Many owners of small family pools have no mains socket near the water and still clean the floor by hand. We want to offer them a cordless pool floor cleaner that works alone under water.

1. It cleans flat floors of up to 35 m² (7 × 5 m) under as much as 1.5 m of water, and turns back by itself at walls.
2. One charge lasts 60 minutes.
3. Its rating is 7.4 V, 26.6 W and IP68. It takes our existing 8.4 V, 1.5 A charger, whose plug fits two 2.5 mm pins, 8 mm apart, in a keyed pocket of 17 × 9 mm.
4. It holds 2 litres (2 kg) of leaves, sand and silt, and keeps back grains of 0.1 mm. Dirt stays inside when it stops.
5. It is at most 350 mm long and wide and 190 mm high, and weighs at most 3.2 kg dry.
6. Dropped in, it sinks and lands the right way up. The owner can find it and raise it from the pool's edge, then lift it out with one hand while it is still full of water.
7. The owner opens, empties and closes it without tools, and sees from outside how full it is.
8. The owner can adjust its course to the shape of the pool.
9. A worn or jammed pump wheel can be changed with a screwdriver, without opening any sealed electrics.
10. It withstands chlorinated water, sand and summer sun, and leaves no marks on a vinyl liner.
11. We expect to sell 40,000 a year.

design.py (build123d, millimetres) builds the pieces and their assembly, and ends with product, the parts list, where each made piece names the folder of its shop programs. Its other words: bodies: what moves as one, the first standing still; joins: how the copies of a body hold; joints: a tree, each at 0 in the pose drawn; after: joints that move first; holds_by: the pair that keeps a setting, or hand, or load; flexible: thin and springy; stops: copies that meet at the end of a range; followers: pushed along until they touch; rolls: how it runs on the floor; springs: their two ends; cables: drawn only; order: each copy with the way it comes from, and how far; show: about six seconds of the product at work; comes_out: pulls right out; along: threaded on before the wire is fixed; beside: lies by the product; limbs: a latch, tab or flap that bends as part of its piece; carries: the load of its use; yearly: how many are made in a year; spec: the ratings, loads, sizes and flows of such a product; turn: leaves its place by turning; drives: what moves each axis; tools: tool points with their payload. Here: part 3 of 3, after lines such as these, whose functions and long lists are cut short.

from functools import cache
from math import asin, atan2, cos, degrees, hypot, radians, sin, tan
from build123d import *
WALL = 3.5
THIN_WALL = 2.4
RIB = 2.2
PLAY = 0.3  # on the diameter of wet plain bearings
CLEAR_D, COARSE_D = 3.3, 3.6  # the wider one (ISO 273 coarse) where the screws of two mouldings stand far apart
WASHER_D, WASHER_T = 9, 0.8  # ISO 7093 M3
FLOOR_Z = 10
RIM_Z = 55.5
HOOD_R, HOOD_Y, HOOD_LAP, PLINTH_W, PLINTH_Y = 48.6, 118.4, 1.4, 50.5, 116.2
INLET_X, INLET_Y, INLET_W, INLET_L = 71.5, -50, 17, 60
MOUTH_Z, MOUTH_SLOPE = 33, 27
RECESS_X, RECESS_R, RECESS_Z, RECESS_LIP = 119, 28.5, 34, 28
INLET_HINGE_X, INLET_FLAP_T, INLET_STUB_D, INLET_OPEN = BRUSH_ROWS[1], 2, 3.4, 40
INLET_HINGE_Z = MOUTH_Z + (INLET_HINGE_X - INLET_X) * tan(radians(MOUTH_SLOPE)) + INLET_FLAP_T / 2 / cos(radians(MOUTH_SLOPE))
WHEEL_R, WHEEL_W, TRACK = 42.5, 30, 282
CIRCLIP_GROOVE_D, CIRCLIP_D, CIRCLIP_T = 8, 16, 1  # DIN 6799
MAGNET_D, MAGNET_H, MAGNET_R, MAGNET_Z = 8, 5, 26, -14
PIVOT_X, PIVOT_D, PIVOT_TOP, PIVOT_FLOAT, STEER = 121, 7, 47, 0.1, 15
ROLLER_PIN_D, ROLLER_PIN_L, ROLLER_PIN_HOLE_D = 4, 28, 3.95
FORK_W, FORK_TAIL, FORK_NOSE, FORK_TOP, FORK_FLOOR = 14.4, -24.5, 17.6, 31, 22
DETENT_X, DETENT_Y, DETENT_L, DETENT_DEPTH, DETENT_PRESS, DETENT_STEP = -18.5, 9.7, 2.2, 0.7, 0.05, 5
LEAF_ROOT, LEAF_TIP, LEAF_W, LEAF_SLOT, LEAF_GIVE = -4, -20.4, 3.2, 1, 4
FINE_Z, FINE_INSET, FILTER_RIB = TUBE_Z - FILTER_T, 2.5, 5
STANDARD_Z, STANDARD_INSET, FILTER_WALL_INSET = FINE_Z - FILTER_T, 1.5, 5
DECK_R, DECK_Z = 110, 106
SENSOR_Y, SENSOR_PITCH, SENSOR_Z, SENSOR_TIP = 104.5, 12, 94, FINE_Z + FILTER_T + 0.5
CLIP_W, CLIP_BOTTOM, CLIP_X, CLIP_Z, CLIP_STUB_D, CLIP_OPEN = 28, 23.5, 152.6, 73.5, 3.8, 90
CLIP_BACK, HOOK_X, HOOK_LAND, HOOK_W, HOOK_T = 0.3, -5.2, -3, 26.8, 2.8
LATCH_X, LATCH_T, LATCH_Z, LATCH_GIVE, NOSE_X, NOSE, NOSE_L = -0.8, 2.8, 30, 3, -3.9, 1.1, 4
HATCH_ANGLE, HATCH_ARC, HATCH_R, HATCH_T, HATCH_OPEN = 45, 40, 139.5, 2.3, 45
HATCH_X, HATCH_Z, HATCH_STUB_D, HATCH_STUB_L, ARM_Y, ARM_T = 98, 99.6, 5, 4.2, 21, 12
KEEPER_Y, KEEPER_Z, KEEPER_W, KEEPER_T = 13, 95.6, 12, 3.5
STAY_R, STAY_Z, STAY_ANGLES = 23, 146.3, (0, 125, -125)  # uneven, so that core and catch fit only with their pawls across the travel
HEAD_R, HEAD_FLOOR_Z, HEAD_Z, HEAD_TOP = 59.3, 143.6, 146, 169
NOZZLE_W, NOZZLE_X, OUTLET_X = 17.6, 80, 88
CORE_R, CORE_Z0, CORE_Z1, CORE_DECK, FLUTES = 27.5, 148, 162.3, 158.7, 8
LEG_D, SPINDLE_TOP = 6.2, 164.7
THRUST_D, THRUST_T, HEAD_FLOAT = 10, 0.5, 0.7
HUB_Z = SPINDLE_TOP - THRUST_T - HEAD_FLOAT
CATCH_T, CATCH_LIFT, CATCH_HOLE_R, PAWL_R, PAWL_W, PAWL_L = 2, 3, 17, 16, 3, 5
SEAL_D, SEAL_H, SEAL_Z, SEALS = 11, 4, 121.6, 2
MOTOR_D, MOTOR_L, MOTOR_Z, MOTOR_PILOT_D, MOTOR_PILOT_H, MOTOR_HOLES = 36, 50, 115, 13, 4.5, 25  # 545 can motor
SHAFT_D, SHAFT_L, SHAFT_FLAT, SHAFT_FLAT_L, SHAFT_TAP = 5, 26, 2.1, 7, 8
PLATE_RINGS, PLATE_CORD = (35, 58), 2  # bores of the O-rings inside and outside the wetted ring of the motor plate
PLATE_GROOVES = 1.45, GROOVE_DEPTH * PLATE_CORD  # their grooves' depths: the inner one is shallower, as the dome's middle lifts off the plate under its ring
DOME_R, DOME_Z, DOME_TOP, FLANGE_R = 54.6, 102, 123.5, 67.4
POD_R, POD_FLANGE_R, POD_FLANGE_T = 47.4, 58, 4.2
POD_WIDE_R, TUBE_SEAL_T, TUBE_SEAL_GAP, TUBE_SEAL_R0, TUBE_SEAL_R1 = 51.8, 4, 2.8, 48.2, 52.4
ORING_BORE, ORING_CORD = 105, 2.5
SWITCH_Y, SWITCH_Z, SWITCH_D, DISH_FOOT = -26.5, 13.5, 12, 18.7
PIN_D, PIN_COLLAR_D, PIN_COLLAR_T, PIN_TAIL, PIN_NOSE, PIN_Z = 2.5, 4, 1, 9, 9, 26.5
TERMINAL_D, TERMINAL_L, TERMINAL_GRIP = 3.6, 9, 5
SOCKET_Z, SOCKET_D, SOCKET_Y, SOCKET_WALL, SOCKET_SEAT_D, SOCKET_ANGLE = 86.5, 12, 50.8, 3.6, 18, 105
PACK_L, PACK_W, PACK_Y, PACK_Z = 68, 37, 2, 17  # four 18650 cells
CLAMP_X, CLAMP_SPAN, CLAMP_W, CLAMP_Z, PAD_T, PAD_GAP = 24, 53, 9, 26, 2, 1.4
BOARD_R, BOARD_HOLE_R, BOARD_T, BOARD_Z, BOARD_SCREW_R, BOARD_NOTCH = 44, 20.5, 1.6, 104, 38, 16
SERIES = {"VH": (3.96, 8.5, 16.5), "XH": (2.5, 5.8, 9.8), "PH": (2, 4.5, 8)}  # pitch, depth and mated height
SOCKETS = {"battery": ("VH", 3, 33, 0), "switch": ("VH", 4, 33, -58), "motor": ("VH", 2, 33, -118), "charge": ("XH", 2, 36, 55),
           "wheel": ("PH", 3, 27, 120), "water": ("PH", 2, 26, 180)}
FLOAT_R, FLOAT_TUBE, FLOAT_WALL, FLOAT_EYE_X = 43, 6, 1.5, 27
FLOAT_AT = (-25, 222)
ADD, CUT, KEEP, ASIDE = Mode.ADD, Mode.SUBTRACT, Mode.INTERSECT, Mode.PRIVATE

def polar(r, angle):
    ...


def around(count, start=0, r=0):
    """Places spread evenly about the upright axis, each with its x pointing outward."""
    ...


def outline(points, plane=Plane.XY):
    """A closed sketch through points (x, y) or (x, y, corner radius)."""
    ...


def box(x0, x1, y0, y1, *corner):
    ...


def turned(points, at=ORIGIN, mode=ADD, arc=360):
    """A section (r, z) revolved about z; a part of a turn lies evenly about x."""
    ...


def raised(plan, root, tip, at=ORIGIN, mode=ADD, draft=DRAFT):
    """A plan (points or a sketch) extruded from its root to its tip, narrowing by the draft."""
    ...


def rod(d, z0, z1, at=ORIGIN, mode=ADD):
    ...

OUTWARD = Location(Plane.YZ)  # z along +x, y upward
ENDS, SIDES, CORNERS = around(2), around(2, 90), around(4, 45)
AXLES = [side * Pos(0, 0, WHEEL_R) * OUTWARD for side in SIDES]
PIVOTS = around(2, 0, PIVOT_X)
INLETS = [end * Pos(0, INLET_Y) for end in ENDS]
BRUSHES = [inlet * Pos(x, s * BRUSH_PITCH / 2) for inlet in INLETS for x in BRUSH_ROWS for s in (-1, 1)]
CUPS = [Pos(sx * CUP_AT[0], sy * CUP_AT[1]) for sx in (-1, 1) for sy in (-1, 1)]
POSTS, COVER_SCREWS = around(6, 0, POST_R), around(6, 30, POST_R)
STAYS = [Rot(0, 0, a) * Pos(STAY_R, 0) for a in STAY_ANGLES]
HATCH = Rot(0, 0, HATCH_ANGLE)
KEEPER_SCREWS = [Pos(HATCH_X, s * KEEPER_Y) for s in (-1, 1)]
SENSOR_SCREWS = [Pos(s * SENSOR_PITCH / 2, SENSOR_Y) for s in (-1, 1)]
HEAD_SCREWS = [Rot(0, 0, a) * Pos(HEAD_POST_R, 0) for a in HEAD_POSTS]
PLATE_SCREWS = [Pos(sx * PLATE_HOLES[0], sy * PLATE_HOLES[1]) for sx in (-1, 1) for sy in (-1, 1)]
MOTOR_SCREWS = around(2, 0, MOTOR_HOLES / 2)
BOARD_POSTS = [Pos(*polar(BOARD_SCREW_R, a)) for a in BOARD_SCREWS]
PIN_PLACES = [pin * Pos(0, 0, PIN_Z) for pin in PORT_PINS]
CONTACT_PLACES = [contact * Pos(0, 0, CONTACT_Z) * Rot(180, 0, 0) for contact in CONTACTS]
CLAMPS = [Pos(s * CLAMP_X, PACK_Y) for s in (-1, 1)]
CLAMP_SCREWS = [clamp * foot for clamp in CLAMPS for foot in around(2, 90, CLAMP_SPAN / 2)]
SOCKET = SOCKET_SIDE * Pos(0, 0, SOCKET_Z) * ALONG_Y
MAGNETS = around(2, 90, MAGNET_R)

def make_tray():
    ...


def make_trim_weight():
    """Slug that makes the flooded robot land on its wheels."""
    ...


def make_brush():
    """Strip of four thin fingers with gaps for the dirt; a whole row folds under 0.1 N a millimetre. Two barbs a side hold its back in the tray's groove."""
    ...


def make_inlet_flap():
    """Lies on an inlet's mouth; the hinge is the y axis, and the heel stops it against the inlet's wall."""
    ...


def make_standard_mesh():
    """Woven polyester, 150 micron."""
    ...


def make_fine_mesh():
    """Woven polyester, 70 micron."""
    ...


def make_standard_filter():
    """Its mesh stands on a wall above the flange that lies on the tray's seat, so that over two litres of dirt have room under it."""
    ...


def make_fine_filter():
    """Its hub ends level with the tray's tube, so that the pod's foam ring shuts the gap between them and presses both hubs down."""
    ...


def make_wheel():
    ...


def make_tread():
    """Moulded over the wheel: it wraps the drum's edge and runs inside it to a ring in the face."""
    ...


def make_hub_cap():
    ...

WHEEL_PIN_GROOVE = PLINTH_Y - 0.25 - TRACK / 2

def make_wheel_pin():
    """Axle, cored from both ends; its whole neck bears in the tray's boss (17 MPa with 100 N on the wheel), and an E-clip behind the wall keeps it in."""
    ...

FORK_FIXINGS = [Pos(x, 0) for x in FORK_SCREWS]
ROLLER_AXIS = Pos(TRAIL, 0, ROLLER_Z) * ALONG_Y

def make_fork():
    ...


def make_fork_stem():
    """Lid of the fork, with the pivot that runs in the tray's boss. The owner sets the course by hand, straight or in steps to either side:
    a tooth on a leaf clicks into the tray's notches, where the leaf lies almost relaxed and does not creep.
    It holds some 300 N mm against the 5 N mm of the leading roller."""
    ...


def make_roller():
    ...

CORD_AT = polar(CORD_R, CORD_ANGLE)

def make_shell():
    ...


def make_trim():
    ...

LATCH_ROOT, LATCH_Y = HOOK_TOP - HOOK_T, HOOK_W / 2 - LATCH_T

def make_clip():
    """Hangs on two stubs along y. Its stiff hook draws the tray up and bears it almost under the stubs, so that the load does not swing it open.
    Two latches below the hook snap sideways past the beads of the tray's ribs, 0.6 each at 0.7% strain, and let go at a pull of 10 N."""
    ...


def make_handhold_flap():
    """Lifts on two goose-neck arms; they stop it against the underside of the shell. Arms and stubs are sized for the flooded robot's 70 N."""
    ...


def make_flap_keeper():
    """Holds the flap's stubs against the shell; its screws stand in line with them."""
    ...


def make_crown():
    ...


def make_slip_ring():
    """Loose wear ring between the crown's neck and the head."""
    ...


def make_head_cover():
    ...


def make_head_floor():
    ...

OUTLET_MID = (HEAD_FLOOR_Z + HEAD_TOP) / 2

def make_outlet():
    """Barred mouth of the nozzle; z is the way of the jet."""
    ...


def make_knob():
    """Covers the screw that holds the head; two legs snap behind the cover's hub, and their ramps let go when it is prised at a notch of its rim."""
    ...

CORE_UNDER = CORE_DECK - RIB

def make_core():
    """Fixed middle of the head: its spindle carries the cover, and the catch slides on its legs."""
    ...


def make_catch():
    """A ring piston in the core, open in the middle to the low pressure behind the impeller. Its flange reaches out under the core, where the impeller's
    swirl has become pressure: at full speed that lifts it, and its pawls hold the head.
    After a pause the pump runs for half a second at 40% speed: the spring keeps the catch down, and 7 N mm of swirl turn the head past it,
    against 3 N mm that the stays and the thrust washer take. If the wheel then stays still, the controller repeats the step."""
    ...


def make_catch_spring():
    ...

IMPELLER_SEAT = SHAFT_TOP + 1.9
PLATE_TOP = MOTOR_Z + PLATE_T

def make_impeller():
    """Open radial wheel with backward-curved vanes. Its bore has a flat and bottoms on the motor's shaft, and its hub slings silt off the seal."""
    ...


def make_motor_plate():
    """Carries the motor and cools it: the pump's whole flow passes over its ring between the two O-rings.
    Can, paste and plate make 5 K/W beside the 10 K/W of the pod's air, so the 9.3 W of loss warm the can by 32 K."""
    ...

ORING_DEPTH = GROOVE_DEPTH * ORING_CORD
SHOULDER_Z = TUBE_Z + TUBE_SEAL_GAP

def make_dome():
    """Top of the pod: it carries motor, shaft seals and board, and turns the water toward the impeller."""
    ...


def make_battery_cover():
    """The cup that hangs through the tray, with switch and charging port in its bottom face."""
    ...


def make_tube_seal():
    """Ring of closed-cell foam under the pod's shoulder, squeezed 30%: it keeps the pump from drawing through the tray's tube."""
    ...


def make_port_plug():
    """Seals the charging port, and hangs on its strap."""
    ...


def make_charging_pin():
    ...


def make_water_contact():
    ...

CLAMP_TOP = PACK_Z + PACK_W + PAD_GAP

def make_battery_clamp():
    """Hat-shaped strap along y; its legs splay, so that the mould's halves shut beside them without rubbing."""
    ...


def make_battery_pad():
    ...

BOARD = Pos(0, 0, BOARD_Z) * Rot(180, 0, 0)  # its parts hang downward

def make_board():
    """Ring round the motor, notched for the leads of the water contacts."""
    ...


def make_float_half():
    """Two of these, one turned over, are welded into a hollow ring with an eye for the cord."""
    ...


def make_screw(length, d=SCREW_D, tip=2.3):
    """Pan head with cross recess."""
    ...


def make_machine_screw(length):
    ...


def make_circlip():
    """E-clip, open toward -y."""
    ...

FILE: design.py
@cache
def make_terminal():
    """Socket that is crimped on a lead and pushed on a pin's tail; its four spring fingers are drawn as they press."""
    bore = PIN_D / 2 - 0.045
    with BuildPart() as terminal:
        turned([(bore, 0), (TERMINAL_D / 2, 0), (TERMINAL_D / 2, TERMINAL_GRIP + 1), (1.2, TERMINAL_GRIP + 1.5), (1.2, TERMINAL_L), (0, TERMINAL_L), (0, TERMINAL_GRIP), (bore, TERMINAL_GRIP)])
        raised(box(-2, 2, -0.2, 0.2), 0, TERMINAL_GRIP - 0.2, [Location(), Rot(0, 0, 90)], CUT, draft=0)
    return terminal.part


@cache
def make_ring(bore, outside, height, edge=0):
    """Washer, magnet or pin, standing on z = 0."""
    r = outside / 2
    with BuildPart() as ring:
        turned([(bore / 2, 0), (r - edge, 0), *([(r, edge), (r, height - edge)] if edge else []), (r - edge, height), (bore / 2, height)])
    return ring.part


@cache
def make_seal_ring(bore=ORING_BORE, cord=ORING_CORD):
    with BuildPart() as ring:
        Torus((bore + cord) / 2, cord / 2)
    return ring.part


@cache
def make_shaft_seal():
    """Radial seal; its lip is drawn as it presses on the shaft."""
    r, big = SHAFT_D / 2, SEAL_D / 2
    with BuildPart() as seal:
        turned([(r + 0.3, 0), (big, 0), (big, SEAL_H), (big - 1, SEAL_H), (big - 1, 1.4), (r + 1.3, 1.4), (r + 1.2, SEAL_H - 0.4), (r + 0.3, SEAL_H - 0.4), (r - 0.15, SEAL_H - 1.2), (r + 0.3, 1.2)])
    return seal.part


MOTOR_TAB_R, MOTOR_TAB_Z = 20, -MOTOR_L - 0.8


@cache
def make_motor():
    with BuildPart() as motor:
        turned([(0, -MOTOR_L - 3), (5, -MOTOR_L - 3), (5, -MOTOR_L), (MOTOR_D / 2, -MOTOR_L), (MOTOR_D / 2, 0, 1.5), (MOTOR_PILOT_D / 2, 0), (MOTOR_PILOT_D / 2, MOTOR_PILOT_H),
                (SHAFT_D / 2 + 0.03, MOTOR_PILOT_H), (SHAFT_D / 2 + 0.03, -MOTOR_L), (0, -MOTOR_L)])
        rod(3, -5, 0, MOTOR_SCREWS, CUT)
        raised(box(12, MOTOR_TAB_R, -2, 2), MOTOR_TAB_Z, -MOTOR_L, SIDES, draft=0)
    return motor.part


@cache
def make_motor_shaft():
    with BuildPart() as shaft:
        turned([(0, 0.2 - MOTOR_L), (SHAFT_D / 2, 0.2 - MOTOR_L), (SHAFT_D / 2, SHAFT_L - 0.8), (SHAFT_D / 2 - 0.3, SHAFT_L), (0, SHAFT_L)])
        raised(box(SHAFT_FLAT, 3, -3, 3), SHAFT_L - SHAFT_FLAT_L, SHAFT_L, mode=CUT, draft=0)
        rod(3, SHAFT_L - SHAFT_TAP, SHAFT_L, mode=CUT)
    return shaft.part


@cache
def make_battery():
    """Two by two cells along x, in a sleeve with their protection board."""
    with BuildPart() as pack:
        extrude(outline(box(-PACK_W / 2, PACK_W / 2, 0, PACK_W, 9), Plane.YZ), PACK_L / 2, both=True)
    return pack.part


SWITCH_L = 22
SWITCH_TAGS = {"in": (3.2, 0), "out": (-3.2, 0), "anode": (1.5, -3.6), "cathode": (-1.5, -3.6)}


@cache
def make_switch():
    """Its silicone boot seals on z = 0 and faces down."""
    with BuildPart() as switch:
        turned([(0, -3.3), (5.5, -3.3, 0.6), (6, -2), (7, -2), (7.5, -2.5), (11.2, -2.5), (12, -1.6), (12, 0), (SWITCH_D / 2, 0), (SWITCH_D / 2, 10), (5.3, 10), (5.3, SWITCH_L - 4), (0, SWITCH_L - 4)])
        raised(box(-0.3, 0.3, -1, 1), SWITCH_L - 4, SWITCH_L, [Pos(*tag) for tag in SWITCH_TAGS.values()], draft=0)
    return switch.part


@cache
def make_nut(d, flats, height):
    with BuildPart() as nut:
        with BuildSketch():
            RegularPolygon(flats / 2, 6, major_radius=False)
            Circle(d / 2, mode=CUT)
        extrude(amount=height)
    return nut.part


LEAD_D, SOCKET_THREAD, SOCKET_FLANGE, SOCKET_NOSE, PLUG_L = 3, 8, 3, 7, 24


@cache
def make_sensor_socket():
    """M8 panel socket, put in from outside; the small plug on its leads passes the hole and the nut."""
    with BuildPart() as panel:
        add(make_nut(SOCKET_D - 1, 15, SOCKET_FLANGE))
        rod(SOCKET_D, -SOCKET_THREAD, SOCKET_FLANGE)
        rod(8, SOCKET_FLANGE, SOCKET_FLANGE + SOCKET_NOSE)
    return panel.part


@cache
def make_sensor_plug():
    """Keyed M8 plug with its coupling nut, moulded on the sensor's lead."""
    with BuildPart() as plug:
        turned([(4, 0), (5, 0), (5, 9), (4.5, 9), (4.5, PLUG_L - 6), (2.5, PLUG_L), (0, PLUG_L), (0, SOCKET_NOSE - 1), (4, SOCKET_NOSE - 1)])
    return plug.part


SENSOR_FACE, SENSOR_T, SENSOR_W, SENSOR_LUG = HOOD_Y - 0.8 - SENSOR_Y, 7, 14, 2.5


@cache
def make_wheel_sensor():
    """Potted Hall switch that hangs from its lug beside a main wheel; both wheels have magnets, so the top may go on either way round."""
    with BuildPart() as sensor:
        raised(box(-SENSOR_PITCH / 2 - 4, SENSOR_PITCH / 2 + 4, -4, SENSOR_FACE, 2), -SENSOR_LUG, 0, draft=0)
        raised(box(-SENSOR_W / 2, SENSOR_W / 2, SENSOR_FACE - SENSOR_T, SENSOR_FACE, 1), SENSOR_TIP - SENSOR_Z, -SENSOR_LUG, draft=0)
        rod(CLEAR_D, -SENSOR_LUG, 0, around(2, 0, SENSOR_PITCH / 2), CUT)
    return sensor.part


@cache
def make_connector(series, ways):
    """A header with its keyed, latching plug; the ways lie along y."""
    pitch, depth, height = SERIES[series]
    half = (ways - 1) * pitch / 2 + 1.95
    with BuildPart() as connector:
        raised(box(-depth / 2, depth / 2, -half, half), 0, 0.6 * height, draft=0)
        raised(box(0.8 - depth / 2, depth / 2 - 0.8, 0.3 - half, half - 0.3), 0.6 * height, height, draft=0)
        raised(box(depth / 2 - 0.8, depth / 2, -pitch / 2, pitch / 2), 0.6 * height, 0.9 * height, draft=0)
    return connector.part


def socket(name):
    _, _, r, angle = SOCKETS[name]
    return Rot(0, 0, angle) * Pos(r, 0, BOARD_Z - BOARD_T) * Rot(180, 0, 0)


def up(z):
    """The place of a screw that is driven upward and bears at z."""
    return Pos(0, 0, z) * Rot(180, 0, 0)


WHEELS = [axle * Pos(0, 0, TRACK / 2) for axle in AXLES]
CLIPS = [corner * Pos(CLIP_X, 0, CLIP_Z) for corner in CORNERS]
INLET_FLAPS = [inlet * Pos(INLET_HINGE_X, 0, INLET_HINGE_Z) * Rot(0, -MOUTH_SLOPE, 0) for inlet in INLETS]
FLOAT = Pos(*FLOAT_AT, FLOAT_TUBE) * Rot(0, 0, -20)

if __name__ == "__main__":
    short_screw = make_screw(9.5)
    washer = make_ring(3.2, WASHER_D, WASHER_T)
    assembly = Compound(children=[
        Location() * make_tray(),  # Tray-1

        *[cup * Pos(0, 0, FLOOR_Z + WALL) * make_trim_weight() for cup in CUPS],  # Trim weight
        *[groove * make_brush() for groove in BRUSHES],  # Brush
        *[hinge * make_inlet_flap() for hinge in INLET_FLAPS],  # Inlet flap
        *[wheel * make_wheel() for wheel in WHEELS],  # Wheel
        *[wheel * make_tread() for wheel in WHEELS],  # Tread
        *[wheel * make_hub_cap() for wheel in WHEELS],  # Hub cap
        *[wheel * make_wheel_pin() for wheel in WHEELS],  # Wheel pin
        *[wheel * Pos(0, 0, WHEEL_PIN_GROOVE - CIRCLIP_T) * make_circlip() for wheel in WHEELS],  # Circlip
        *[wheel * pocket * Pos(0, 0, MAGNET_Z) * make_ring(0, MAGNET_D, MAGNET_H, 0.2) for wheel in WHEELS for pocket in MAGNETS],  # Magnet
        *[pivot * make_fork() for pivot in PIVOTS],  # Fork
        *[pivot * make_fork_stem() for pivot in PIVOTS],  # Fork stem
        *[pivot * ROLLER_AXIS * make_roller() for pivot in PIVOTS],  # Roller
        *[pivot * ROLLER_AXIS * Pos(0, 0, -ROLLER_PIN_L / 2) * make_ring(0, ROLLER_PIN_D, ROLLER_PIN_L, 0.4) for pivot in PIVOTS],  # Roller pin
        *[pivot * spot * up(FORK_FLOOR) * short_screw for pivot in PIVOTS for spot in FORK_FIXINGS],  # Fork screw
        *[pivot * Pos(0, 0, PIVOT_TOP + PIVOT_FLOAT) * washer for pivot in PIVOTS],  # Washer
        *[pivot * Pos(0, 0, PIVOT_TOP + PIVOT_FLOAT + WASHER_T) * short_screw for pivot in PIVOTS],  # Pivot screw
        Pos(0, 0, STANDARD_Z) * make_standard_filter(),  # Standard filter-1
        Pos(0, 0, STANDARD_Z) * make_standard_mesh(),  # Standard mesh-1
        Pos(0, 0, FINE_Z) * make_fine_filter(),  # Fine filter-1
        Pos(0, 0, FINE_Z) * make_fine_mesh(),  # Fine mesh-1
        Location() * make_shell(),  # Shell-1
        *[quarter * make_trim() for quarter in around(4)],  # Trim
        *[hinge * make_clip() for hinge in CLIPS],  # Clip
        HATCH * make_handhold_flap(),  # Handhold flap-1
        HATCH * make_flap_keeper(),  # Flap keeper-1
        *[HATCH * spot * up(KEEPER_Z - KEEPER_T) * short_screw for spot in KEEPER_SCREWS],  # Keeper screw
        Pos(0, SENSOR_Y, SENSOR_Z) * make_wheel_sensor(),  # Wheel sensor-1
        *[spot * up(SENSOR_Z - SENSOR_LUG) * short_screw for spot in SENSOR_SCREWS],  # Sensor screw
        Location() * make_crown(),  # Crown-1
        *[spot * up(DOME_Z - WALL) * make_screw(32) for spot in POSTS],  # Crown screw
        Location() * make_slip_ring(),  # Slip ring-1
        Location() * make_core(),  # Core-1
        *[spot * Pos(0, 0, CORE_DECK) * make_screw(22) for spot in STAYS],  # Core screw
        Location() * make_catch(),  # Catch-1
        Pos(0, 0, STAY_Z + CATCH_T) * make_catch_spring(),  # Catch spring-1
        Location() * make_head_cover(),  # Head cover-1
        Location() * make_head_floor(),  # Head floor-1
        Pos(NOZZLE_X, 0, OUTLET_MID) * OUTWARD * make_outlet(),  # Outlet-1
        *[spot * up(HEAD_FLOOR_Z) * make_screw(13) for spot in HEAD_SCREWS],  # Head screw
        Pos(0, 0, HUB_Z) * make_ring(PIVOT_D + PLAY, THRUST_D, THRUST_T),  # Thrust washer-1
        Pos(0, 0, SPINDLE_TOP) * washer,  # Washer-3
        Pos(0, 0, SPINDLE_TOP + WASHER_T) * short_screw,  # Pivot screw-3
        Location() * make_knob(),  # Knob-1
        Location() * make_dome(),  # Dome-1
        *[Pos(0, 0, SEAL_Z + k * SEAL_H) * make_shaft_seal() for k in range(SEALS)],  # Shaft seal
        *[spot * make_water_contact() for spot in CONTACT_PLACES],  # Water contact
        *[spot * Pos(0, 0, PIN_TAIL - TERMINAL_GRIP) * make_terminal() for spot in CONTACT_PLACES + PIN_PLACES],  # Terminal
        Pos(0, 0, PLATE_TOP + PLATE_GROOVES[0] / 2) * make_seal_ring(PLATE_RINGS[0], PLATE_CORD),  # Inner plate ring-1
        Pos(0, 0, PLATE_TOP + PLATE_GROOVES[1] / 2) * make_seal_ring(PLATE_RINGS[1], PLATE_CORD),  # Outer plate ring-1
        Pos(0, 0, MOTOR_Z) * make_motor(),  # Motor-1
        Pos(0, 0, MOTOR_Z) * make_motor_shaft(),  # Motor shaft-1
        Pos(0, 0, MOTOR_Z) * make_motor_plate(),  # Motor plate-1
        *[spot * Pos(0, 0, PLATE_TOP) * make_machine_screw(6) for spot in MOTOR_SCREWS],  # Motor screw
        *[spot * up(MOTOR_Z) * short_screw for spot in PLATE_SCREWS],  # Plate screw
        Location() * make_impeller(),  # Impeller-1
        Pos(0, 0, IMPELLER_SEAT) * make_machine_screw(8),  # Impeller screw-1
        BOARD * make_board(),  # Board-1
        *[spot * up(BOARD_Z - BOARD_T) * short_screw for spot in BOARD_POSTS],  # Board screw
        socket("battery") * make_connector("VH", 3),  # Battery connector-1
        socket("switch") * make_connector("VH", 4),  # Switch connector-1
        socket("motor") * make_connector("VH", 2),  # Power connector-1
        socket("charge") * make_connector("XH", 2),  # Charge connector-1
        socket("wheel") * make_connector("PH", 3),  # Sensor connector-1
        socket("water") * make_connector("PH", 2),  # Signal connector-1
        Location() * make_battery_cover(),  # Battery cover-1
        Pos(0, 0, DOME_Z - ORING_DEPTH / 2) * make_seal_ring(),  # Seal ring-1
        *[spot * up(DOME_Z - POD_FLANGE_T) * make_screw(13) for spot in COVER_SCREWS],  # Cover screw
        Pos(0, PACK_Y, PACK_Z) * make_battery(),  # Battery-1
        *[spot * make_battery_clamp() for spot in CLAMPS],  # Battery clamp
        *[spot * Pos(0, 0, CLAMP_TOP - PAD_T) * make_battery_pad() for spot in CLAMPS],  # Battery pad
        *[spot * Pos(0, 0, CLAMP_Z + RIB) * short_screw for spot in CLAMP_SCREWS],  # Clamp screw
        Pos(0, SWITCH_Y, SWITCH_Z) * make_switch(),  # Switch-1
        Pos(0, SWITCH_Y, SWITCH_Z + WALL) * make_nut(SWITCH_D, 14, 2.5),  # Switch nut-1
        *[spot * make_charging_pin() for spot in PIN_PLACES],  # Charging pin
        Location() * make_port_plug(),  # Port plug-1
        Pos(0, 0, SHOULDER_Z - TUBE_SEAL_T) * make_tube_seal(),  # Tube seal-1
        SOCKET * Pos(0, 0, SOCKET_Y) * make_sensor_socket(),  # Sensor socket-1
        SOCKET * Pos(0, 0, SOCKET_Y - SOCKET_WALL - 2.6) * make_nut(SOCKET_D, 14, 2.5),  # Socket nut-1
        SOCKET * Pos(0, 0, SOCKET_Y + SOCKET_FLANGE + 1) * make_sensor_plug(),  # Sensor plug-1
        *[FLOAT * flip * make_float_half() for flip in (Location(), Rot(180, 0, 0))],  # Float half
    ])


# ======== The product

def copies(name, count):
    return [f"{name}-{k + 1}" for k in range(count)]


def spot(location, *point):
    return [round(v, 2) for v in (location * Pos(*point)).position]


def way(location, *direction):
    return [round(v, 4) for v in (location * Pos(*direction)).position - location.position]


def made(name, material, finish, *threads):
    return {name: {"folder": name.lower().replace(" ", "_"), "material": material, "finish": finish, **({"threads": list(threads)} if threads else {})}}


def stainless(name):
    return {"bought": name, "material": "stainless steel 316", "finish": "stainless steel"}


def thread(male, d, pitch, start, end):
    return {"male": male, "d": d, "pitch": pitch, "from": list(start), "to": list(end)}


def step(names, come_from, travel):
    return {"put": [names] if isinstance(names, str) else names, "from": list(come_from), "travel": travel}


def lead(d, colour, *corners, bend=3.2):
    """A cable along straight runs between corners, bent round them at so many diameters."""
    corners = [Vector(*c) for c in corners]
    runs = [(b - a).normalized() for a, b in zip(corners, corners[1:])]
    through = [(corners[0], runs[0])]
    for corner, into, out in zip(corners[1:], runs, runs[1:]):
        reach = bend * d * tan(radians(into.get_angle(out) / 2))
        through += [(corner - into * reach, into), (corner + out * reach, out)]
    through.append((corners[-1], runs[-1]))
    return {"d": d, "finish": colour, "through": [["top", [round(v, 2) for v in p], [round(v, 3) for v in t]] for p, t in through]}


def into(name, k, drop):
    """The last two corners of the lead that rises into way k of a connector."""
    series, ways, _, _ = SOCKETS[name]
    pitch, _, height = SERIES[series]
    return [spot(socket(name), 0, (k - (ways - 1) / 2) * pitch, height + z) for z in (drop, 0)]


def out_of(point, rise):
    return [point, (point[0], point[1], point[2] + rise)]


def looped(d, colour, start, level, sense, name, k):
    """A lead from the battery cover: it rises from the corners of its start to its own level, and lies once round the cup before it enters its connector."""
    x, y, _ = start[-1]
    end = into(name, k, 0)[0]
    first = degrees(atan2(y, x)) + sense * 45
    sweep = (sense * (SOCKETS[name][3] - first) - 45 - 90) % 360 + 90
    count = round(sweep / 35)
    ring = [(*polar(LOOP_R, first + sense * sweep * n / count), level) for n in range(count + 1)]
    return lead(d, colour, *start, (x, y, level), *ring, (*end[:2], level), end)


def tag(name):
    return SWITCH_TAGS[name][0], SWITCH_Y + SWITCH_TAGS[name][1], SWITCH_Z + SWITCH_L


UP, DOWN = (0, 0, 1), (0, 0, -1)
WHITE, BLUE, CLEAR = "#f1f1ef plastic", "#2c2a94 plastic", "clear"
RED_WIRE, BLACK_WIRE, THIN_WIRE = "red plastic", "black plastic", "yellow plastic"
MOTOR = f"brushed DC pump motor 545, 7.4 V 26.6 W, 3400 rpm, with a hardened and polished stainless shaft {SHAFT_D} x {SHAFT_L}, flatted and tapped M3"
LOOP_R, LOOP_Z, LOOP_PITCH = 41.5, 60.5, 2.1
LEVELS = [LOOP_Z + k * LOOP_PITCH for k in range(9)]
PACK_TOP, TAB_Z = PACK_Z + PACK_W, MOTOR_Z + MOTOR_TAB_Z / 2 - MOTOR_L / 2
WHEEL_NAMES, GUIDE_NAMES = ("left wheel", "right wheel"), ("front", "rear")
CLIP_NAMES, FLAP_NAMES = [f"clip {k + 1}" for k in range(4)], ("front flap", "rear flap")
LATCHES = [(k, hinge, f"latch {k} {side}", s) for k, hinge in enumerate(CLIPS, 1) for side, s in (("left", 1), ("right", -1))]
TERMINAL_END, SENSOR_LEAD_Y = PIN_TAIL - TERMINAL_GRIP + TERMINAL_L, SENSOR_Y + SENSOR_FACE - SENSOR_T / 2
CONNECTORS = [f"{kind} connector-1" for kind in ("Battery", "Switch", "Power", "Charge", "Sensor", "Signal")]
RUN = 260

product = {
    "name": "Cordless jet-driven pool floor cleaner",
    "yearly": 40000,
    "pieces": {
        **made("Tray", "PC", "smoked grey clear"),
        **made("Trim weight", "stainless steel 316", "stainless steel"),
        **made("Brush", "TPE", BLUE),
        **made("Inlet flap", "TPE", BLUE),
        **made("Wheel", "ABS", WHITE),
        **made("Tread", "TPE", BLUE),
        **made("Hub cap", "ABS", WHITE),
        **made("Wheel pin", "acetal (POM)", WHITE),
        **made("Fork", "acetal (POM)", WHITE),
        **made("Fork stem", "acetal (POM)", WHITE),
        **made("Roller", "acetal (POM)", WHITE),
        **made("Standard filter", "ABS", WHITE),
        **made("Standard mesh", "fabric", "white fabric"),
        **made("Fine filter", "ABS", WHITE),
        **made("Fine mesh", "fabric", "white fabric"),
        **made("Shell", "ASA", WHITE),
        **made("Trim", "ASA", BLUE),
        **made("Clip", "acetal (POM)", WHITE),
        **made("Handhold flap", "ASA", WHITE),
        **made("Flap keeper", "ABS", WHITE),
        **made("Crown", "PC", CLEAR),
        **made("Slip ring", "acetal (POM)", WHITE),
        **made("Core", "acetal (POM)", BLUE),
        **made("Catch", "acetal (POM)", "#b8323c plastic"),
        **made("Catch spring", "stainless steel 316", "stainless steel"),
        **made("Head cover", "PC", CLEAR),
        **made("Head floor", "PC", CLEAR),
        **made("Outlet", "PC", CLEAR),
        **made("Knob", "PC", CLEAR),
        **made("Impeller", "PP-GF30", "#8d8790 plastic"),
        **made("Motor plate", "stainless steel 316", "stainless steel"),
        **made("Dome", "PC-ABS", BLUE),
        **made("Battery cover", "PC-ABS", BLUE),
        **made("Battery clamp", "ABS", "black plastic"),
        **made("Battery pad", "foam", "black foam"),
        **made("Tube seal", "foam", "black foam"),
        **made("Port plug", "silicone", "dark grey rubber"),
        **made("Charging pin", "brass C260", "gold"),
        **made("Water contact", "stainless steel 316", "stainless steel"),
        **made("Board", "FR4", "green"),
        **made("Float half", "HDPE", BLUE),
        "Motor": {"bought": MOTOR, "material": "steel", "finish": "zinc steel", "grams": 182, "threads": [thread(False, 3, 0.5, spot(hole, 0, 0, 0), spot(hole, 0, 0, -5)) for hole in MOTOR_SCREWS]},
        "Motor shaft": {"bought": MOTOR, "material": "stainless steel", "finish": "stainless steel", "grams": 11, "threads": [thread(False, 3, 0.5, (0, 0, SHAFT_L), (0, 0, SHAFT_L - SHAFT_TAP))]},
        "Shaft seal": {"bought": f"shaft seal {SHAFT_D} x {SEAL_D} x {SEAL_H}, NBR", "material": "rubber NBR", "finish": "black rubber", "grams": 0.6},  # two in a row, with grease between them
        **{f"{name} plate ring": {"bought": f"ORING {bore}x{PLATE_CORD}", "material": "rubber EPDM"} for name, bore in zip(("Inner", "Outer"), PLATE_RINGS)},  # 50 Shore A, like the seal ring
        "Seal ring": {"bought": f"ORING {ORING_BORE}x{ORING_CORD}", "material": "rubber EPDM"},  # 50 Shore A, squeezed 24%
        "Battery": {"bought": "lithium battery pack 2S2P 18650, 7.4 V 4000 mAh, with protection board and thermistor", "finish": "#2f6fc0 plastic", "grams": 200},
        "Switch": {"bought": "latching push switch M12, IP68, 24 V 6 A, with LED and silicone boot", "material": "silicone", "finish": "light grey rubber", "grams": 9,
                   "threads": [thread(True, SWITCH_D, 0.75, (0, 0, 0), (0, 0, 10))]},
        "Switch nut": {"bought": "panel nut M12 x 0.75", "material": "brass", "finish": "nickel", "grams": 1.5, "threads": [thread(False, SWITCH_D, 0.75, (0, 0, 0), (0, 0, 2.5))]},
        "Sensor socket": {"bought": "panel socket M8 3-way, IP68, with M12 x 0.75 front mount, sealing washer and leads", "material": "PA6", "finish": "black plastic", "grams": 4,
                          "threads": [thread(True, SOCKET_D, 0.75, (0, 0, 0), (0, 0, -SOCKET_THREAD)), thread(True, 8, 1, (0, 0, SOCKET_FLANGE), (0, 0, SOCKET_FLANGE + SOCKET_NOSE))]},
        "Socket nut": {"bought": "panel nut M12 x 0.75", "material": "brass", "finish": "nickel", "grams": 1.5, "threads": [thread(False, SOCKET_D, 0.75, (0, 0, 0), (0, 0, 2.5))]},
        "Wheel sensor": {"bought": "potted Hall sensor 5 V, IP68, with three-core lead", "material": "PBT", "finish": "black plastic", "grams": 8},
        "Sensor plug": {"bought": "moulded plug M8 3-way, IP68", "material": "PA6", "finish": "black plastic", "grams": 3, "threads": [thread(False, 8, 1, (0, 0, 0), (0, 0, SOCKET_NOSE - 1))]},
        "Terminal": {"bought": f"slotted crimp socket for a pin of {PIN_D} mm, tinned, 5 A", "material": "phosphor bronze", "finish": "tin", "grams": 0.3, "flexible": True},
        "Battery connector": {"bought": "JST VH 3-way header and latching plug, 10 A", "material": "PA6", "finish": "white plastic", "grams": 2.5},
        "Switch connector": {"bought": "JST VH 4-way header and latching plug, 10 A", "material": "PA6", "finish": "white plastic", "grams": 3.2},
        "Power connector": {"bought": "JST VH 2-way header and latching plug, 10 A", "material": "PA6", "finish": "white plastic", "grams": 1.8},
        "Charge connector": {"bought": "JST XH 2-way header and keyed plug, 3 A", "material": "PA6", "finish": "white plastic", "grams": 0.6},
        "Sensor connector": {"bought": "JST PH 3-way header and keyed plug, 2 A", "material": "PA6", "finish": "white plastic", "grams": 0.4},
        "Signal connector": {"bought": "JST PH 2-way header and keyed plug, 2 A", "material": "PA6", "finish": "white plastic", "grams": 0.3},
        "Magnet": {"bought": f"MAGNET {MAGNET_D}x{MAGNET_H}"},  # epoxy-coated against the water
        "Roller pin": {**stainless(f"knurled pin {ROLLER_PIN_D} x {ROLLER_PIN_L}, for plastics"), "grams": 2.8},  # its knurled end is drawn plain
        "Washer": {**stainless("wide washer ISO 7093 M3"), "grams": 0.35},
        "Thrust washer": {"bought": f"PTFE thrust washer {PIVOT_D + PLAY} x {THRUST_D} x {THRUST_T}", "material": "PTFE", "finish": "white plastic", "grams": 0.04},
        "Circlip": stainless(f"DIN6799 {CIRCLIP_GROOVE_D}"),
        **{name: stainless("TAPPING 2.9x9.5") for name in ("Fork screw", "Pivot screw", "Keeper screw", "Sensor screw", "Plate screw", "Board screw", "Clamp screw")},
        **{name: stainless("TAPPING 2.9x13") for name in ("Head screw", "Cover screw")},
        "Core screw": stainless("TAPPING 2.9x22"),
        "Crown screw": stainless("TAPPING 2.9x32"),
        # These two come with a locking patch on their threads
        "Motor screw": stainless("ISO7045 M3x6"),
        "Impeller screw": stainless("ISO7045 M3x8"),
    },
    "bodies": {
        "base": ["Tray-1"],
        "top": ["Shell-1", *copies("Trim", 4), "Flap keeper-1", *copies("Keeper screw", 2), "Wheel sensor-1", *copies("Sensor screw", 2), "Crown-1", *copies("Crown screw", 6), "Slip ring-1",
                "Core-1", "Catch spring-1", *copies("Core screw", 3), "Washer-3", "Pivot screw-3", "Dome-1", *copies("Shaft seal", SEALS), *copies("Water contact", 2),
                *copies("Terminal", 4), "Inner plate ring-1", "Outer plate ring-1", "Motor-1", "Motor plate-1", *copies("Motor screw", 2),
                *copies("Plate screw", 4), "Board-1", *copies("Board screw", 3), *CONNECTORS,
                "Battery cover-1", "Seal ring-1", *copies("Cover screw", 6), "Battery-1", *copies("Battery clamp", 2), *copies("Battery pad", 2),
                *copies("Clamp screw", 4), "Switch-1", "Switch nut-1", *copies("Charging pin", 2), "Port plug-1", "Tube seal-1", "Sensor socket-1", "Socket nut-1", "Sensor plug-1"],
        "rotor": ["Motor shaft-1", "Impeller-1", "Impeller screw-1"],
        "head": ["Head cover-1", "Head floor-1", "Outlet-1", "Knob-1", "Thrust washer-1", *copies("Head screw", 4)],
        "catch": ["Catch-1"],
        "handhold": ["Handhold flap-1"],
        **{name: [f"Clip-{k + 1}"] for k, name in enumerate(CLIP_NAMES)},
        **{name: [f"Inlet flap-{k + 1}"] for k, name in enumerate(FLAP_NAMES)},
        **{name: [f"Wheel-{k}", f"Tread-{k}", f"Hub cap-{k}", f"Magnet-{2 * k - 1}", f"Magnet-{2 * k}"] for k, name in enumerate(WHEEL_NAMES, 1)},
        **{f"{end} fork": [f"Fork-{k}", f"Fork stem-{k}", f"Roller pin-{k}", f"Fork screw-{2 * k - 1}", f"Fork screw-{2 * k}", f"Washer-{k}", f"Pivot screw-{k}"] for k, end in enumerate(GUIDE_NAMES, 1)},
        **{f"{end} roller": [f"Roller-{k}"] for k, end in enumerate(GUIDE_NAMES, 1)},
    },
    "joins": [
        *[[name, "Tray-1", "glue"] for name in copies("Trim weight", 4)],
        *[[name, "Tray-1", "press"] for name in copies("Brush", 8)],
        *[[name, "Tray-1", "snap"] for name in copies("Inlet flap", 2)],
        *[[f"Tread-{k}", f"Wheel-{k}", "overmould"] for k in (1, 2)],
        *[[f"Hub cap-{k}", f"Wheel-{k}", "snap"] for k in (1, 2)],
        *[[name, f"Wheel-{k // 2 + 1}", "glue"] for k, name in enumerate(copies("Magnet", 4))],
        *[[f"Roller pin-{k}", f"Fork-{k}", "press"] for k in (1, 2)],
        ["Standard filter-1", "Standard mesh-1", "overmould"], ["Fine filter-1", "Fine mesh-1", "overmould"],
        # The filters are laid in loose, and the shell's ribs and posts hold them down once the clips are shut
        ["Standard filter-1", "Tray-1", "rests"], ["Fine filter-1", "Standard filter-1", "rests"],
        *[[name, "Shell-1", "glue"] for name in copies("Trim", 4)],  # with solvent; the foam pieces are self-adhesive, and all other glue is epoxy
        ["Knob-1", "Head cover-1", "snap"], ["Outlet-1", "Head cover-1", "weld"], ["Port plug-1", "Battery cover-1", "press"], ["Tube seal-1", "Battery cover-1", "glue"],
        *[[name, "Dome-1", "press"] for name in copies("Shaft seal", SEALS)],
        *[["Dome-1", name, "overmould"] for name in copies("Water contact", 2)],
        *[["Battery cover-1", name, "overmould"] for name in copies("Charging pin", 2)],
        *[[terminal, pin, "press"] for terminal, pin in zip(copies("Terminal", 4), copies("Water contact", 2) + copies("Charging pin", 2))],
        *[[f"Battery pad-{k}", f"Battery clamp-{k}", "glue"] for k in (1, 2)],
        *[[name, "Board-1", "solder"] for name in CONNECTORS],
        ["Float half-1", "Float half-2", "weld"],
        *[[name, "Shell-1", "snap"] for name in copies("Clip", 4)],
    ],
    "joints": [
        # The four clips hold the top; a hand lifts it off once they are open
        {"name": "lift top", "type": "slide", "on": "base", "moves": "top", "at": [0, 0, RIM_Z], "axis": list(UP), "range": [0, 90], "comes_out": True, "holds_by": "hand", "after": {name: CLIP_OPEN for name in CLIP_NAMES}},
        {"name": "impeller", "type": "hinge", "on": "top", "moves": "rotor", "at": [0, 0, MOTOR_Z], "axis": list(UP)},
        # The swirl turns the head, always anticlockwise from above, and the lifted catch stops it at each half turn
        {"name": "head", "type": "hinge", "on": "top", "moves": "head", "at": [0, 0, SPINDLE_TOP - 2], "axis": list(UP), "holds_by": "load"},
        {"name": "catch", "type": "slide", "on": "top", "moves": "catch", "at": [0, 0, STAY_Z], "axis": list(UP), "range": [0, CATCH_LIFT], "holds_by": "load"},
        {"name": "handhold", "type": "hinge", "on": "top", "moves": "handhold", "at": spot(HATCH, HATCH_X, 0, HATCH_Z), "axis": way(HATCH, 0, -1, 0), "range": [0, HATCH_OPEN], "holds_by": "hand"},
        *[{"name": name, "type": "hinge", "on": "top", "moves": name, "at": spot(hinge, 0, 0, 0), "axis": way(hinge, 0, -1, 0), "range": [0, CLIP_OPEN],
           "after": {latch: LATCH_GIVE for clip, _, latch, _ in LATCHES if clip == k}, "holds_by": [f"Clip-{k}", "Tray-1"]}
          for k, (name, hinge) in enumerate(zip(CLIP_NAMES, CLIPS), 1)],
        *[{"name": name, "type": "hinge", "on": "base", "moves": name, "at": spot(hinge, 0, 0, 0), "axis": way(hinge, 0, 1, 0), "range": [0, INLET_OPEN], "holds_by": "load"} for name, hinge in zip(FLAP_NAMES, INLET_FLAPS)],
        *[{"name": name, "type": "hinge", "on": "base", "moves": name, "at": spot(wheel, 0, 0, 0), "axis": [0, 1, 0]} for name, wheel in zip(WHEEL_NAMES, WHEELS)],
        *[{"name": f"{end} steer", "type": "hinge", "on": "base", "moves": f"{end} fork", "at": spot(pivot, 0, 0, RECESS_Z + 6), "axis": list(UP), "range": [-STEER, STEER],
           "holds_by": [f"Fork stem-{k}", "Tray-1"]} for k, (end, pivot) in enumerate(zip(GUIDE_NAMES, PIVOTS), 1)],
        *[{"name": f"{end} roller", "type": "hinge", "on": f"{end} fork", "moves": f"{end} roller", "at": spot(pivot * ROLLER_AXIS, 0, 0, 0), "axis": [0, 1, 0]} for end, pivot in zip(GUIDE_NAMES, PIVOTS)],
    ],
    "limbs": [
        *[{"name": latch, "of": f"Clip-{k}", "box": [[HOOK_X, min(0, s * CLIP_W), CLIP_BOTTOM - CLIP_Z], [LATCH_X + 0.5, max(0, s * CLIP_W), LATCH_ROOT - 0.3]],
           "at": spot(hinge, NOSE_X, s * (LATCH_Y + LATCH_T / 2), LATCH_ROOT), "axis": way(hinge, -s, 0, 0), "range": [0, LATCH_GIVE]} for k, hinge, latch, s in LATCHES],
        *[{"name": f"{end} detent", "of": f"Fork stem-{k}", "box": [[LEAF_TIP - LEAF_SLOT / 2, DETENT_Y - (LEAF_W + LEAF_SLOT) / 2, FORK_TOP - 0.5], [LEAF_ROOT, DETENT_Y + (LEAF_W + LEAF_SLOT) / 2, RECESS_Z + 1.5]],
           "at": spot(pivot, LEAF_ROOT, DETENT_Y, FORK_TOP + THIN_WALL / 2), "axis": way(pivot, 0, -1, 0), "range": [0, LEAF_GIVE]} for k, (end, pivot) in enumerate(zip(GUIDE_NAMES, PIVOTS), 1)],
    ],
    "followers": [{"joint": f"{end} detent", "between": [f"{end} detent", "Tray-1"], "toward": -1} for end in GUIDE_NAMES],
    "stops": [
        {"joint": "catch", "at": 0, "between": ["Catch-1", "Crown-1"]}, {"joint": "catch", "at": CATCH_LIFT, "between": ["Catch-1", "Core-1"]},
        *[{"joint": "handhold", "at": at, "between": ["Handhold flap-1", "Shell-1"]} for at in (0, HATCH_OPEN)],
        *[{"joint": name, "at": CLIP_OPEN, "between": [f"Clip-{k}", "Shell-1"]} for k, name in enumerate(CLIP_NAMES, 1)],
        *[{"joint": name, "at": at, "between": [f"Inlet flap-{k}", "Tray-1"]} for k, name in enumerate(FLAP_NAMES, 1) for at in (0, INLET_OPEN)],
        *[{"joint": f"{end} steer", "at": at, "between": [f"Fork stem-{k}", "Tray-1"]} for k, end in enumerate(GUIDE_NAMES, 1) for at in (-STEER, STEER)],
    ],
    "springs": [{"copy": "Catch spring-1", "from": ["top", [0, 0, CORE_UNDER]], "to": ["catch", [0, 0, STAY_Z + CATCH_T]]}],
    "rolls": {"along": [1, 0, 0], "wheels": [["left wheel", "Tread-1"], ["right wheel", "Tread-2"], ["front roller", "Roller-1"], ["rear roller", "Roller-2"]]},
    # The one motor turns the impeller directly: 26.6 W in, 65% of it at 3400 rpm, where 1 litre a second asks 0.045 N m.
    "drives": [{"joint": "impeller", "by": ["Motor-1", "Motor shaft-1"], "rated": 0.049, "peak": 0.085, "speed": 20400, "brake": False}],
    "tools": [{"on": "Tray-1", "at": [0, 0, MOUTH_Z], "payload_kg": 2}],

    # Supply rails:
    #   7.4 V, 3.6 A, limited to 6 A at the start and in a jam: battery - J1 - fuse F1 - J2 - switch - J2 - J3 - motor - J3 - MOSFET Q1 - shunt R1 - J1, in 0.75 mm2 leads.
    #   The switch cuts the motor. Amplifier U3 reads the shunt at 0.4 V an ampere, for the limit.
    #   8.4 V, 1.5 A: the charger's plug on the two charging pins - J4 - MOSFETs Q2 and Q3, back to back - fuse F1 - battery, which fills to the charger's full voltage.
    #   The controller turns them on only between 0 and 45 C, and keeps the motor off meanwhile; once a second it turns them off to see whether the charger is still there.
    #   5 V, 20 mA: regulator U2, fed through D3 from the switch or through D2 from the charger, for the controller U1, the amplifier U3, the switch's lamp (the middle ways of J2, switched by Q5),
    #   the wheel sensor (J5, through the panel socket) and the water contacts (J6). The battery's thermistor comes in on the middle way of J1.
    "cables": [
        # Every lead from the battery cover lies once round the cup and is over 250 long, so that the cover stands beside the dome while it is plugged in
        *[looped(d, colour, [(PACK_L / 2 - 3, PACK_Y + y, PACK_TOP)], LEVELS[2 - k], -1, "battery", k) for k, (d, colour, y) in enumerate(((1.9, BLACK_WIRE, 0), (1.2, THIN_WIRE, -4), (1.9, RED_WIRE, -8)))],
        *[looped(d, colour, [tag(name)], LEVELS[6 - k], -1, "switch", k)
          for k, (name, d, colour) in enumerate((("in", 1.9, RED_WIRE), ("anode", 1.7, THIN_WIRE), ("cathode", 1.7, THIN_WIRE), ("out", 1.9, RED_WIRE)))],
        *[looped(1.5, colour, [*out_of(spot(pin, 0, 0, TERMINAL_END), 4), spot(pin, 0, -6, 28)], LEVELS[7 + k], 1, "charge", k) for k, (pin, colour) in enumerate(zip(PIN_PLACES, (RED_WIRE, BLACK_WIRE)))],
        lead(2.2, "black rubber", spot(SOCKET, 0, 0, SOCKET_Y - SOCKET_THREAD), spot(SOCKET, 0, 0, 28), *[(*polar(LOOP_R + 4, a), SOCKET_Z) for a in range(60, -211, -30)],
             *into("wheel", 1, BOARD_Z - BOARD_T - SERIES["PH"][2] - SOCKET_Z)),
        lead(1.9, RED_WIRE, (0, -MOTOR_TAB_R, TAB_Z), (-11, -21, TAB_Z + 2), *into("motor", 0, 9)),
        lead(1.9, BLACK_WIRE, (0, MOTOR_TAB_R, TAB_Z), (-14, 19.5, TAB_Z + 4), (-23.5, 0, TAB_Z + 7), *into("motor", 1, 10)),
        *[lead(1.2, THIN_WIRE, spot(pin, 0, 0, TERMINAL_END), (*spot(pin, 0, 0, 0)[:2], into("water", k, 5)[0][2]), *into("water", k, 5)) for k, pin in enumerate(CONTACT_PLACES)],
        lead(LEAD_D, "black rubber", (-SENSOR_W / 2, SENSOR_LEAD_Y, SOCKET_Z), (SENSOR_LEAD_Y / tan(radians(SOCKET_ANGLE)), SENSOR_LEAD_Y, SOCKET_Z), spot(SOCKET, 0, 0, SOCKET_Y + SOCKET_FLANGE + 1 + PLUG_L)),
        # The float's cord, knotted under the shell; it is as long as the pool is deep, and drawn short
        lead(2.5, "white fabric", (*CORD_AT, DECK_Z - 5), (*CORD_AT, DECK_Z + 5), (98, 76, DECK_Z + 2), (60, 112, DECK_Z + 1), (30, 160, 101), (18, 178, 22), spot(FLOAT, FLOAT_EYE_X, 0, 16), spot(FLOAT, FLOAT_EYE_X, 0, -3), bend=3.1),
    ],
    "order": [
        {"put": ["Tray-1"]},
        step(copies("Trim weight", 4), UP, 50),
        step(copies("Brush", 8), DOWN, 20),
        step(copies("Inlet flap", 2), UP, 40),
        *[item for k, pivot in enumerate(PIVOTS, 1) for item in (
            {"group": f"guide {k}", "steps": [{"put": [f"Fork-{k}"]}, step(f"Roller-{k}", DOWN, 30), step(f"Roller pin-{k}", (0, 1, 0), 32), step(f"Fork stem-{k}", UP, 15),
                                              step([f"Fork screw-{2 * k - 1}", f"Fork screw-{2 * k}"], DOWN, 15)]},
            step(f"@guide {k}", DOWN, 40), step(f"Washer-{k}", UP, 20), step(f"Pivot screw-{k}", UP, 20))],
        *[item for k, wheel in enumerate(WHEELS, 1) for item in (
            {"group": f"wheel {k}", "steps": [{"put": [f"Wheel-{k}"]}, step(f"Tread-{k}", way(wheel, 0, 0, -1), 35), step([f"Magnet-{2 * k - 1}", f"Magnet-{2 * k}"], way(wheel, 0, 0, -1), 10)]},
            *[step(name, way(wheel, 0, 0, 1), 45) for name in (f"@wheel {k}", f"Wheel pin-{k}", f"Hub cap-{k}")], step(f"Circlip-{k}", UP, 60))],
        *[item for kind in ("Standard", "Fine") for item in ({"group": kind, "steps": [{"put": [f"{kind} mesh-1"]}, step(f"{kind} filter-1", UP, 25)]}, step(f"@{kind}", UP, 50))],
        {"group": "motor", "steps": [{"put": ["Motor-1", "Motor shaft-1"]}, step("Motor plate-1", UP, 20), step(copies("Motor screw", 2), UP, 15)]},  # with thermal paste on the motor's face
        {"group": "board", "steps": [{"put": ["Board-1"]}, step(CONNECTORS, DOWN, 10)]},
        {"group": "cover", "steps": [{"put": copies("Charging pin", 2)}, step("Battery cover-1", DOWN, 25), step(["Terminal-3", "Terminal-4"], UP, 80), step("Port plug-1", DOWN, 15), step("Switch-1", DOWN, 30),
                                     step("Switch nut-1", UP, 90), step("Sensor socket-1", way(SOCKET, 0, 0, 1), 15), {"put": ["Socket nut-1"], "path": [way(SOCKET, 0, 0, -8), [0, 0, 35]]}, step("Battery-1", UP, 90),
                                     *[item for k in (1, 2) for item in ({"group": f"clamp {k}", "steps": [{"put": [f"Battery clamp-{k}"]}, step(f"Battery pad-{k}", DOWN, 35)]}, step(f"@clamp {k}", UP, 85))],
                                     step(copies("Clamp screw", 4), UP, 90), step("Seal ring-1", UP, 10)]},
        # The pod is plugged, shut and tested for leaks before it goes into the shell
        {"group": "pod", "steps": [{"put": copies("Water contact", 2)}, step("Dome-1", DOWN, 25), step(["Terminal-1", "Terminal-2"], DOWN, 20), *[step(name, UP, 15) for name in copies("Shaft seal", SEALS)],
                                   step(["Inner plate ring-1", "Outer plate ring-1"], DOWN, 20), step("@motor", DOWN, 45), step(copies("Plate screw", 4), DOWN, 60), step("@board", DOWN, 55),
                                   step(copies("Board screw", 3), DOWN, 25), step("@cover", DOWN, 60), step(copies("Cover screw", 6), DOWN, 60), step("Tube seal-1", DOWN, 70)]},
        {"group": "jet head", "steps": [{"put": ["Head cover-1"]}, step("Outlet-1", (1, 0, 0), 10), step("Head floor-1", DOWN, 10), step(copies("Head screw", 4), DOWN, 20)]},
        {"group": "upper shell", "steps": [
            {"put": ["Shell-1"]}, step(copies("Trim", 4), UP, 10),
            {"put": ["Handhold flap-1"], "turn": {"at": spot(HATCH, HATCH_X, 0, HATCH_Z), "axis": way(HATCH, 0, -1, 0), "angle": HATCH_OPEN - 5}, "path": [way(HATCH, 15.6, 0, 0), [0, 0, 25]]},
            step("Flap keeper-1", DOWN, 50), step(copies("Keeper screw", 2), DOWN, 50), step("Wheel sensor-1", DOWN, 45), step(copies("Sensor screw", 2), DOWN, 45),
            step("@pod", UP, 100), step("Crown-1", UP, 45), step(copies("Crown screw", 6), DOWN, 80), {"put": ["Sensor plug-1"], "path": [way(SOCKET, 0, 0, 8), [0, 0, -80]]},
            step("Impeller-1", UP, 20), step("Impeller screw-1", UP, 15), step("Slip ring-1", UP, 15), step("Catch-1", UP, 10), step("Catch spring-1", UP, 15), step("Core-1", UP, 20), step(copies("Core screw", 3), UP, 30),
            step("@jet head", UP, 30), step("Thrust washer-1", UP, 10), step("Washer-3", UP, 10), step("Pivot screw-3", UP, 15), step("Knob-1", UP, 10)]},
        step("@upper shell", UP, 90),
        *[step(f"Clip-{k}", way(hinge, 1, 0, 0), 15) for k, hinge in enumerate(CLIPS, 1)],
        {"group": "float", "steps": [{"put": ["Float half-2"]}, step("Float half-1", UP, 10)]},
        step("@float", UP, 30),
    ],
    "show": [
        {"move": {"impeller": 720, "catch": CATCH_LIFT, **{name: INLET_OPEN for name in FLAP_NAMES}}, "seconds": 0.6},
        {"move": {"impeller": 3600, "roll": -RUN}, "seconds": 1.6, "steady": True},
        {"move": {"impeller": 3960, "catch": 0, **{name: 0 for name in FLAP_NAMES}}, "seconds": 0.4},
        {"move": {"impeller": 4680, "head": 120, **{name: INLET_OPEN / 2 for name in FLAP_NAMES}}, "seconds": 0.9},
        {"move": {"impeller": 5400, "head": 180, "catch": CATCH_LIFT, **{name: INLET_OPEN for name in FLAP_NAMES}}, "seconds": 0.5},
        {"move": {"impeller": 8280, "roll": 0}, "seconds": 1.6, "steady": True},
        {"move": {"impeller": 8640, "catch": 0, "front steer": STEER, "rear steer": -DETENT_STEP, "handhold": HATCH_OPEN, **{name: 0 for name in FLAP_NAMES}}, "seconds": 0.5},
    ],
    "beside": copies("Float half", 2),
    "carries": [{"on": ["Tray-1"], "newtons": 40}],  # four litres of water and dirt, as it is lifted out
    "spec": {
        "size": [315, 315, 170], "grams": 2850, "volts": 7.4, "watts": 26.6, "ip": 68, "run_hours": 1,
        "loads": [{"joint": "handhold", "newtons": 70}, {"in": "Battery cover-1", "bar": 0.15}, {"joint": "impeller", "newton_metres": 0.15}],  # 1.5 m of water presses on the pod from outside
        "flows": [{"of": "water", "bar": 0.05, "in": spot(INLETS[0], INLET_X, 0, FLOOR_Z + 3), "out": [OUTLET_X - 2, 0, OUTLET_MID], "open": {name: INLET_OPEN for name in FLAP_NAMES}}],
    },
}
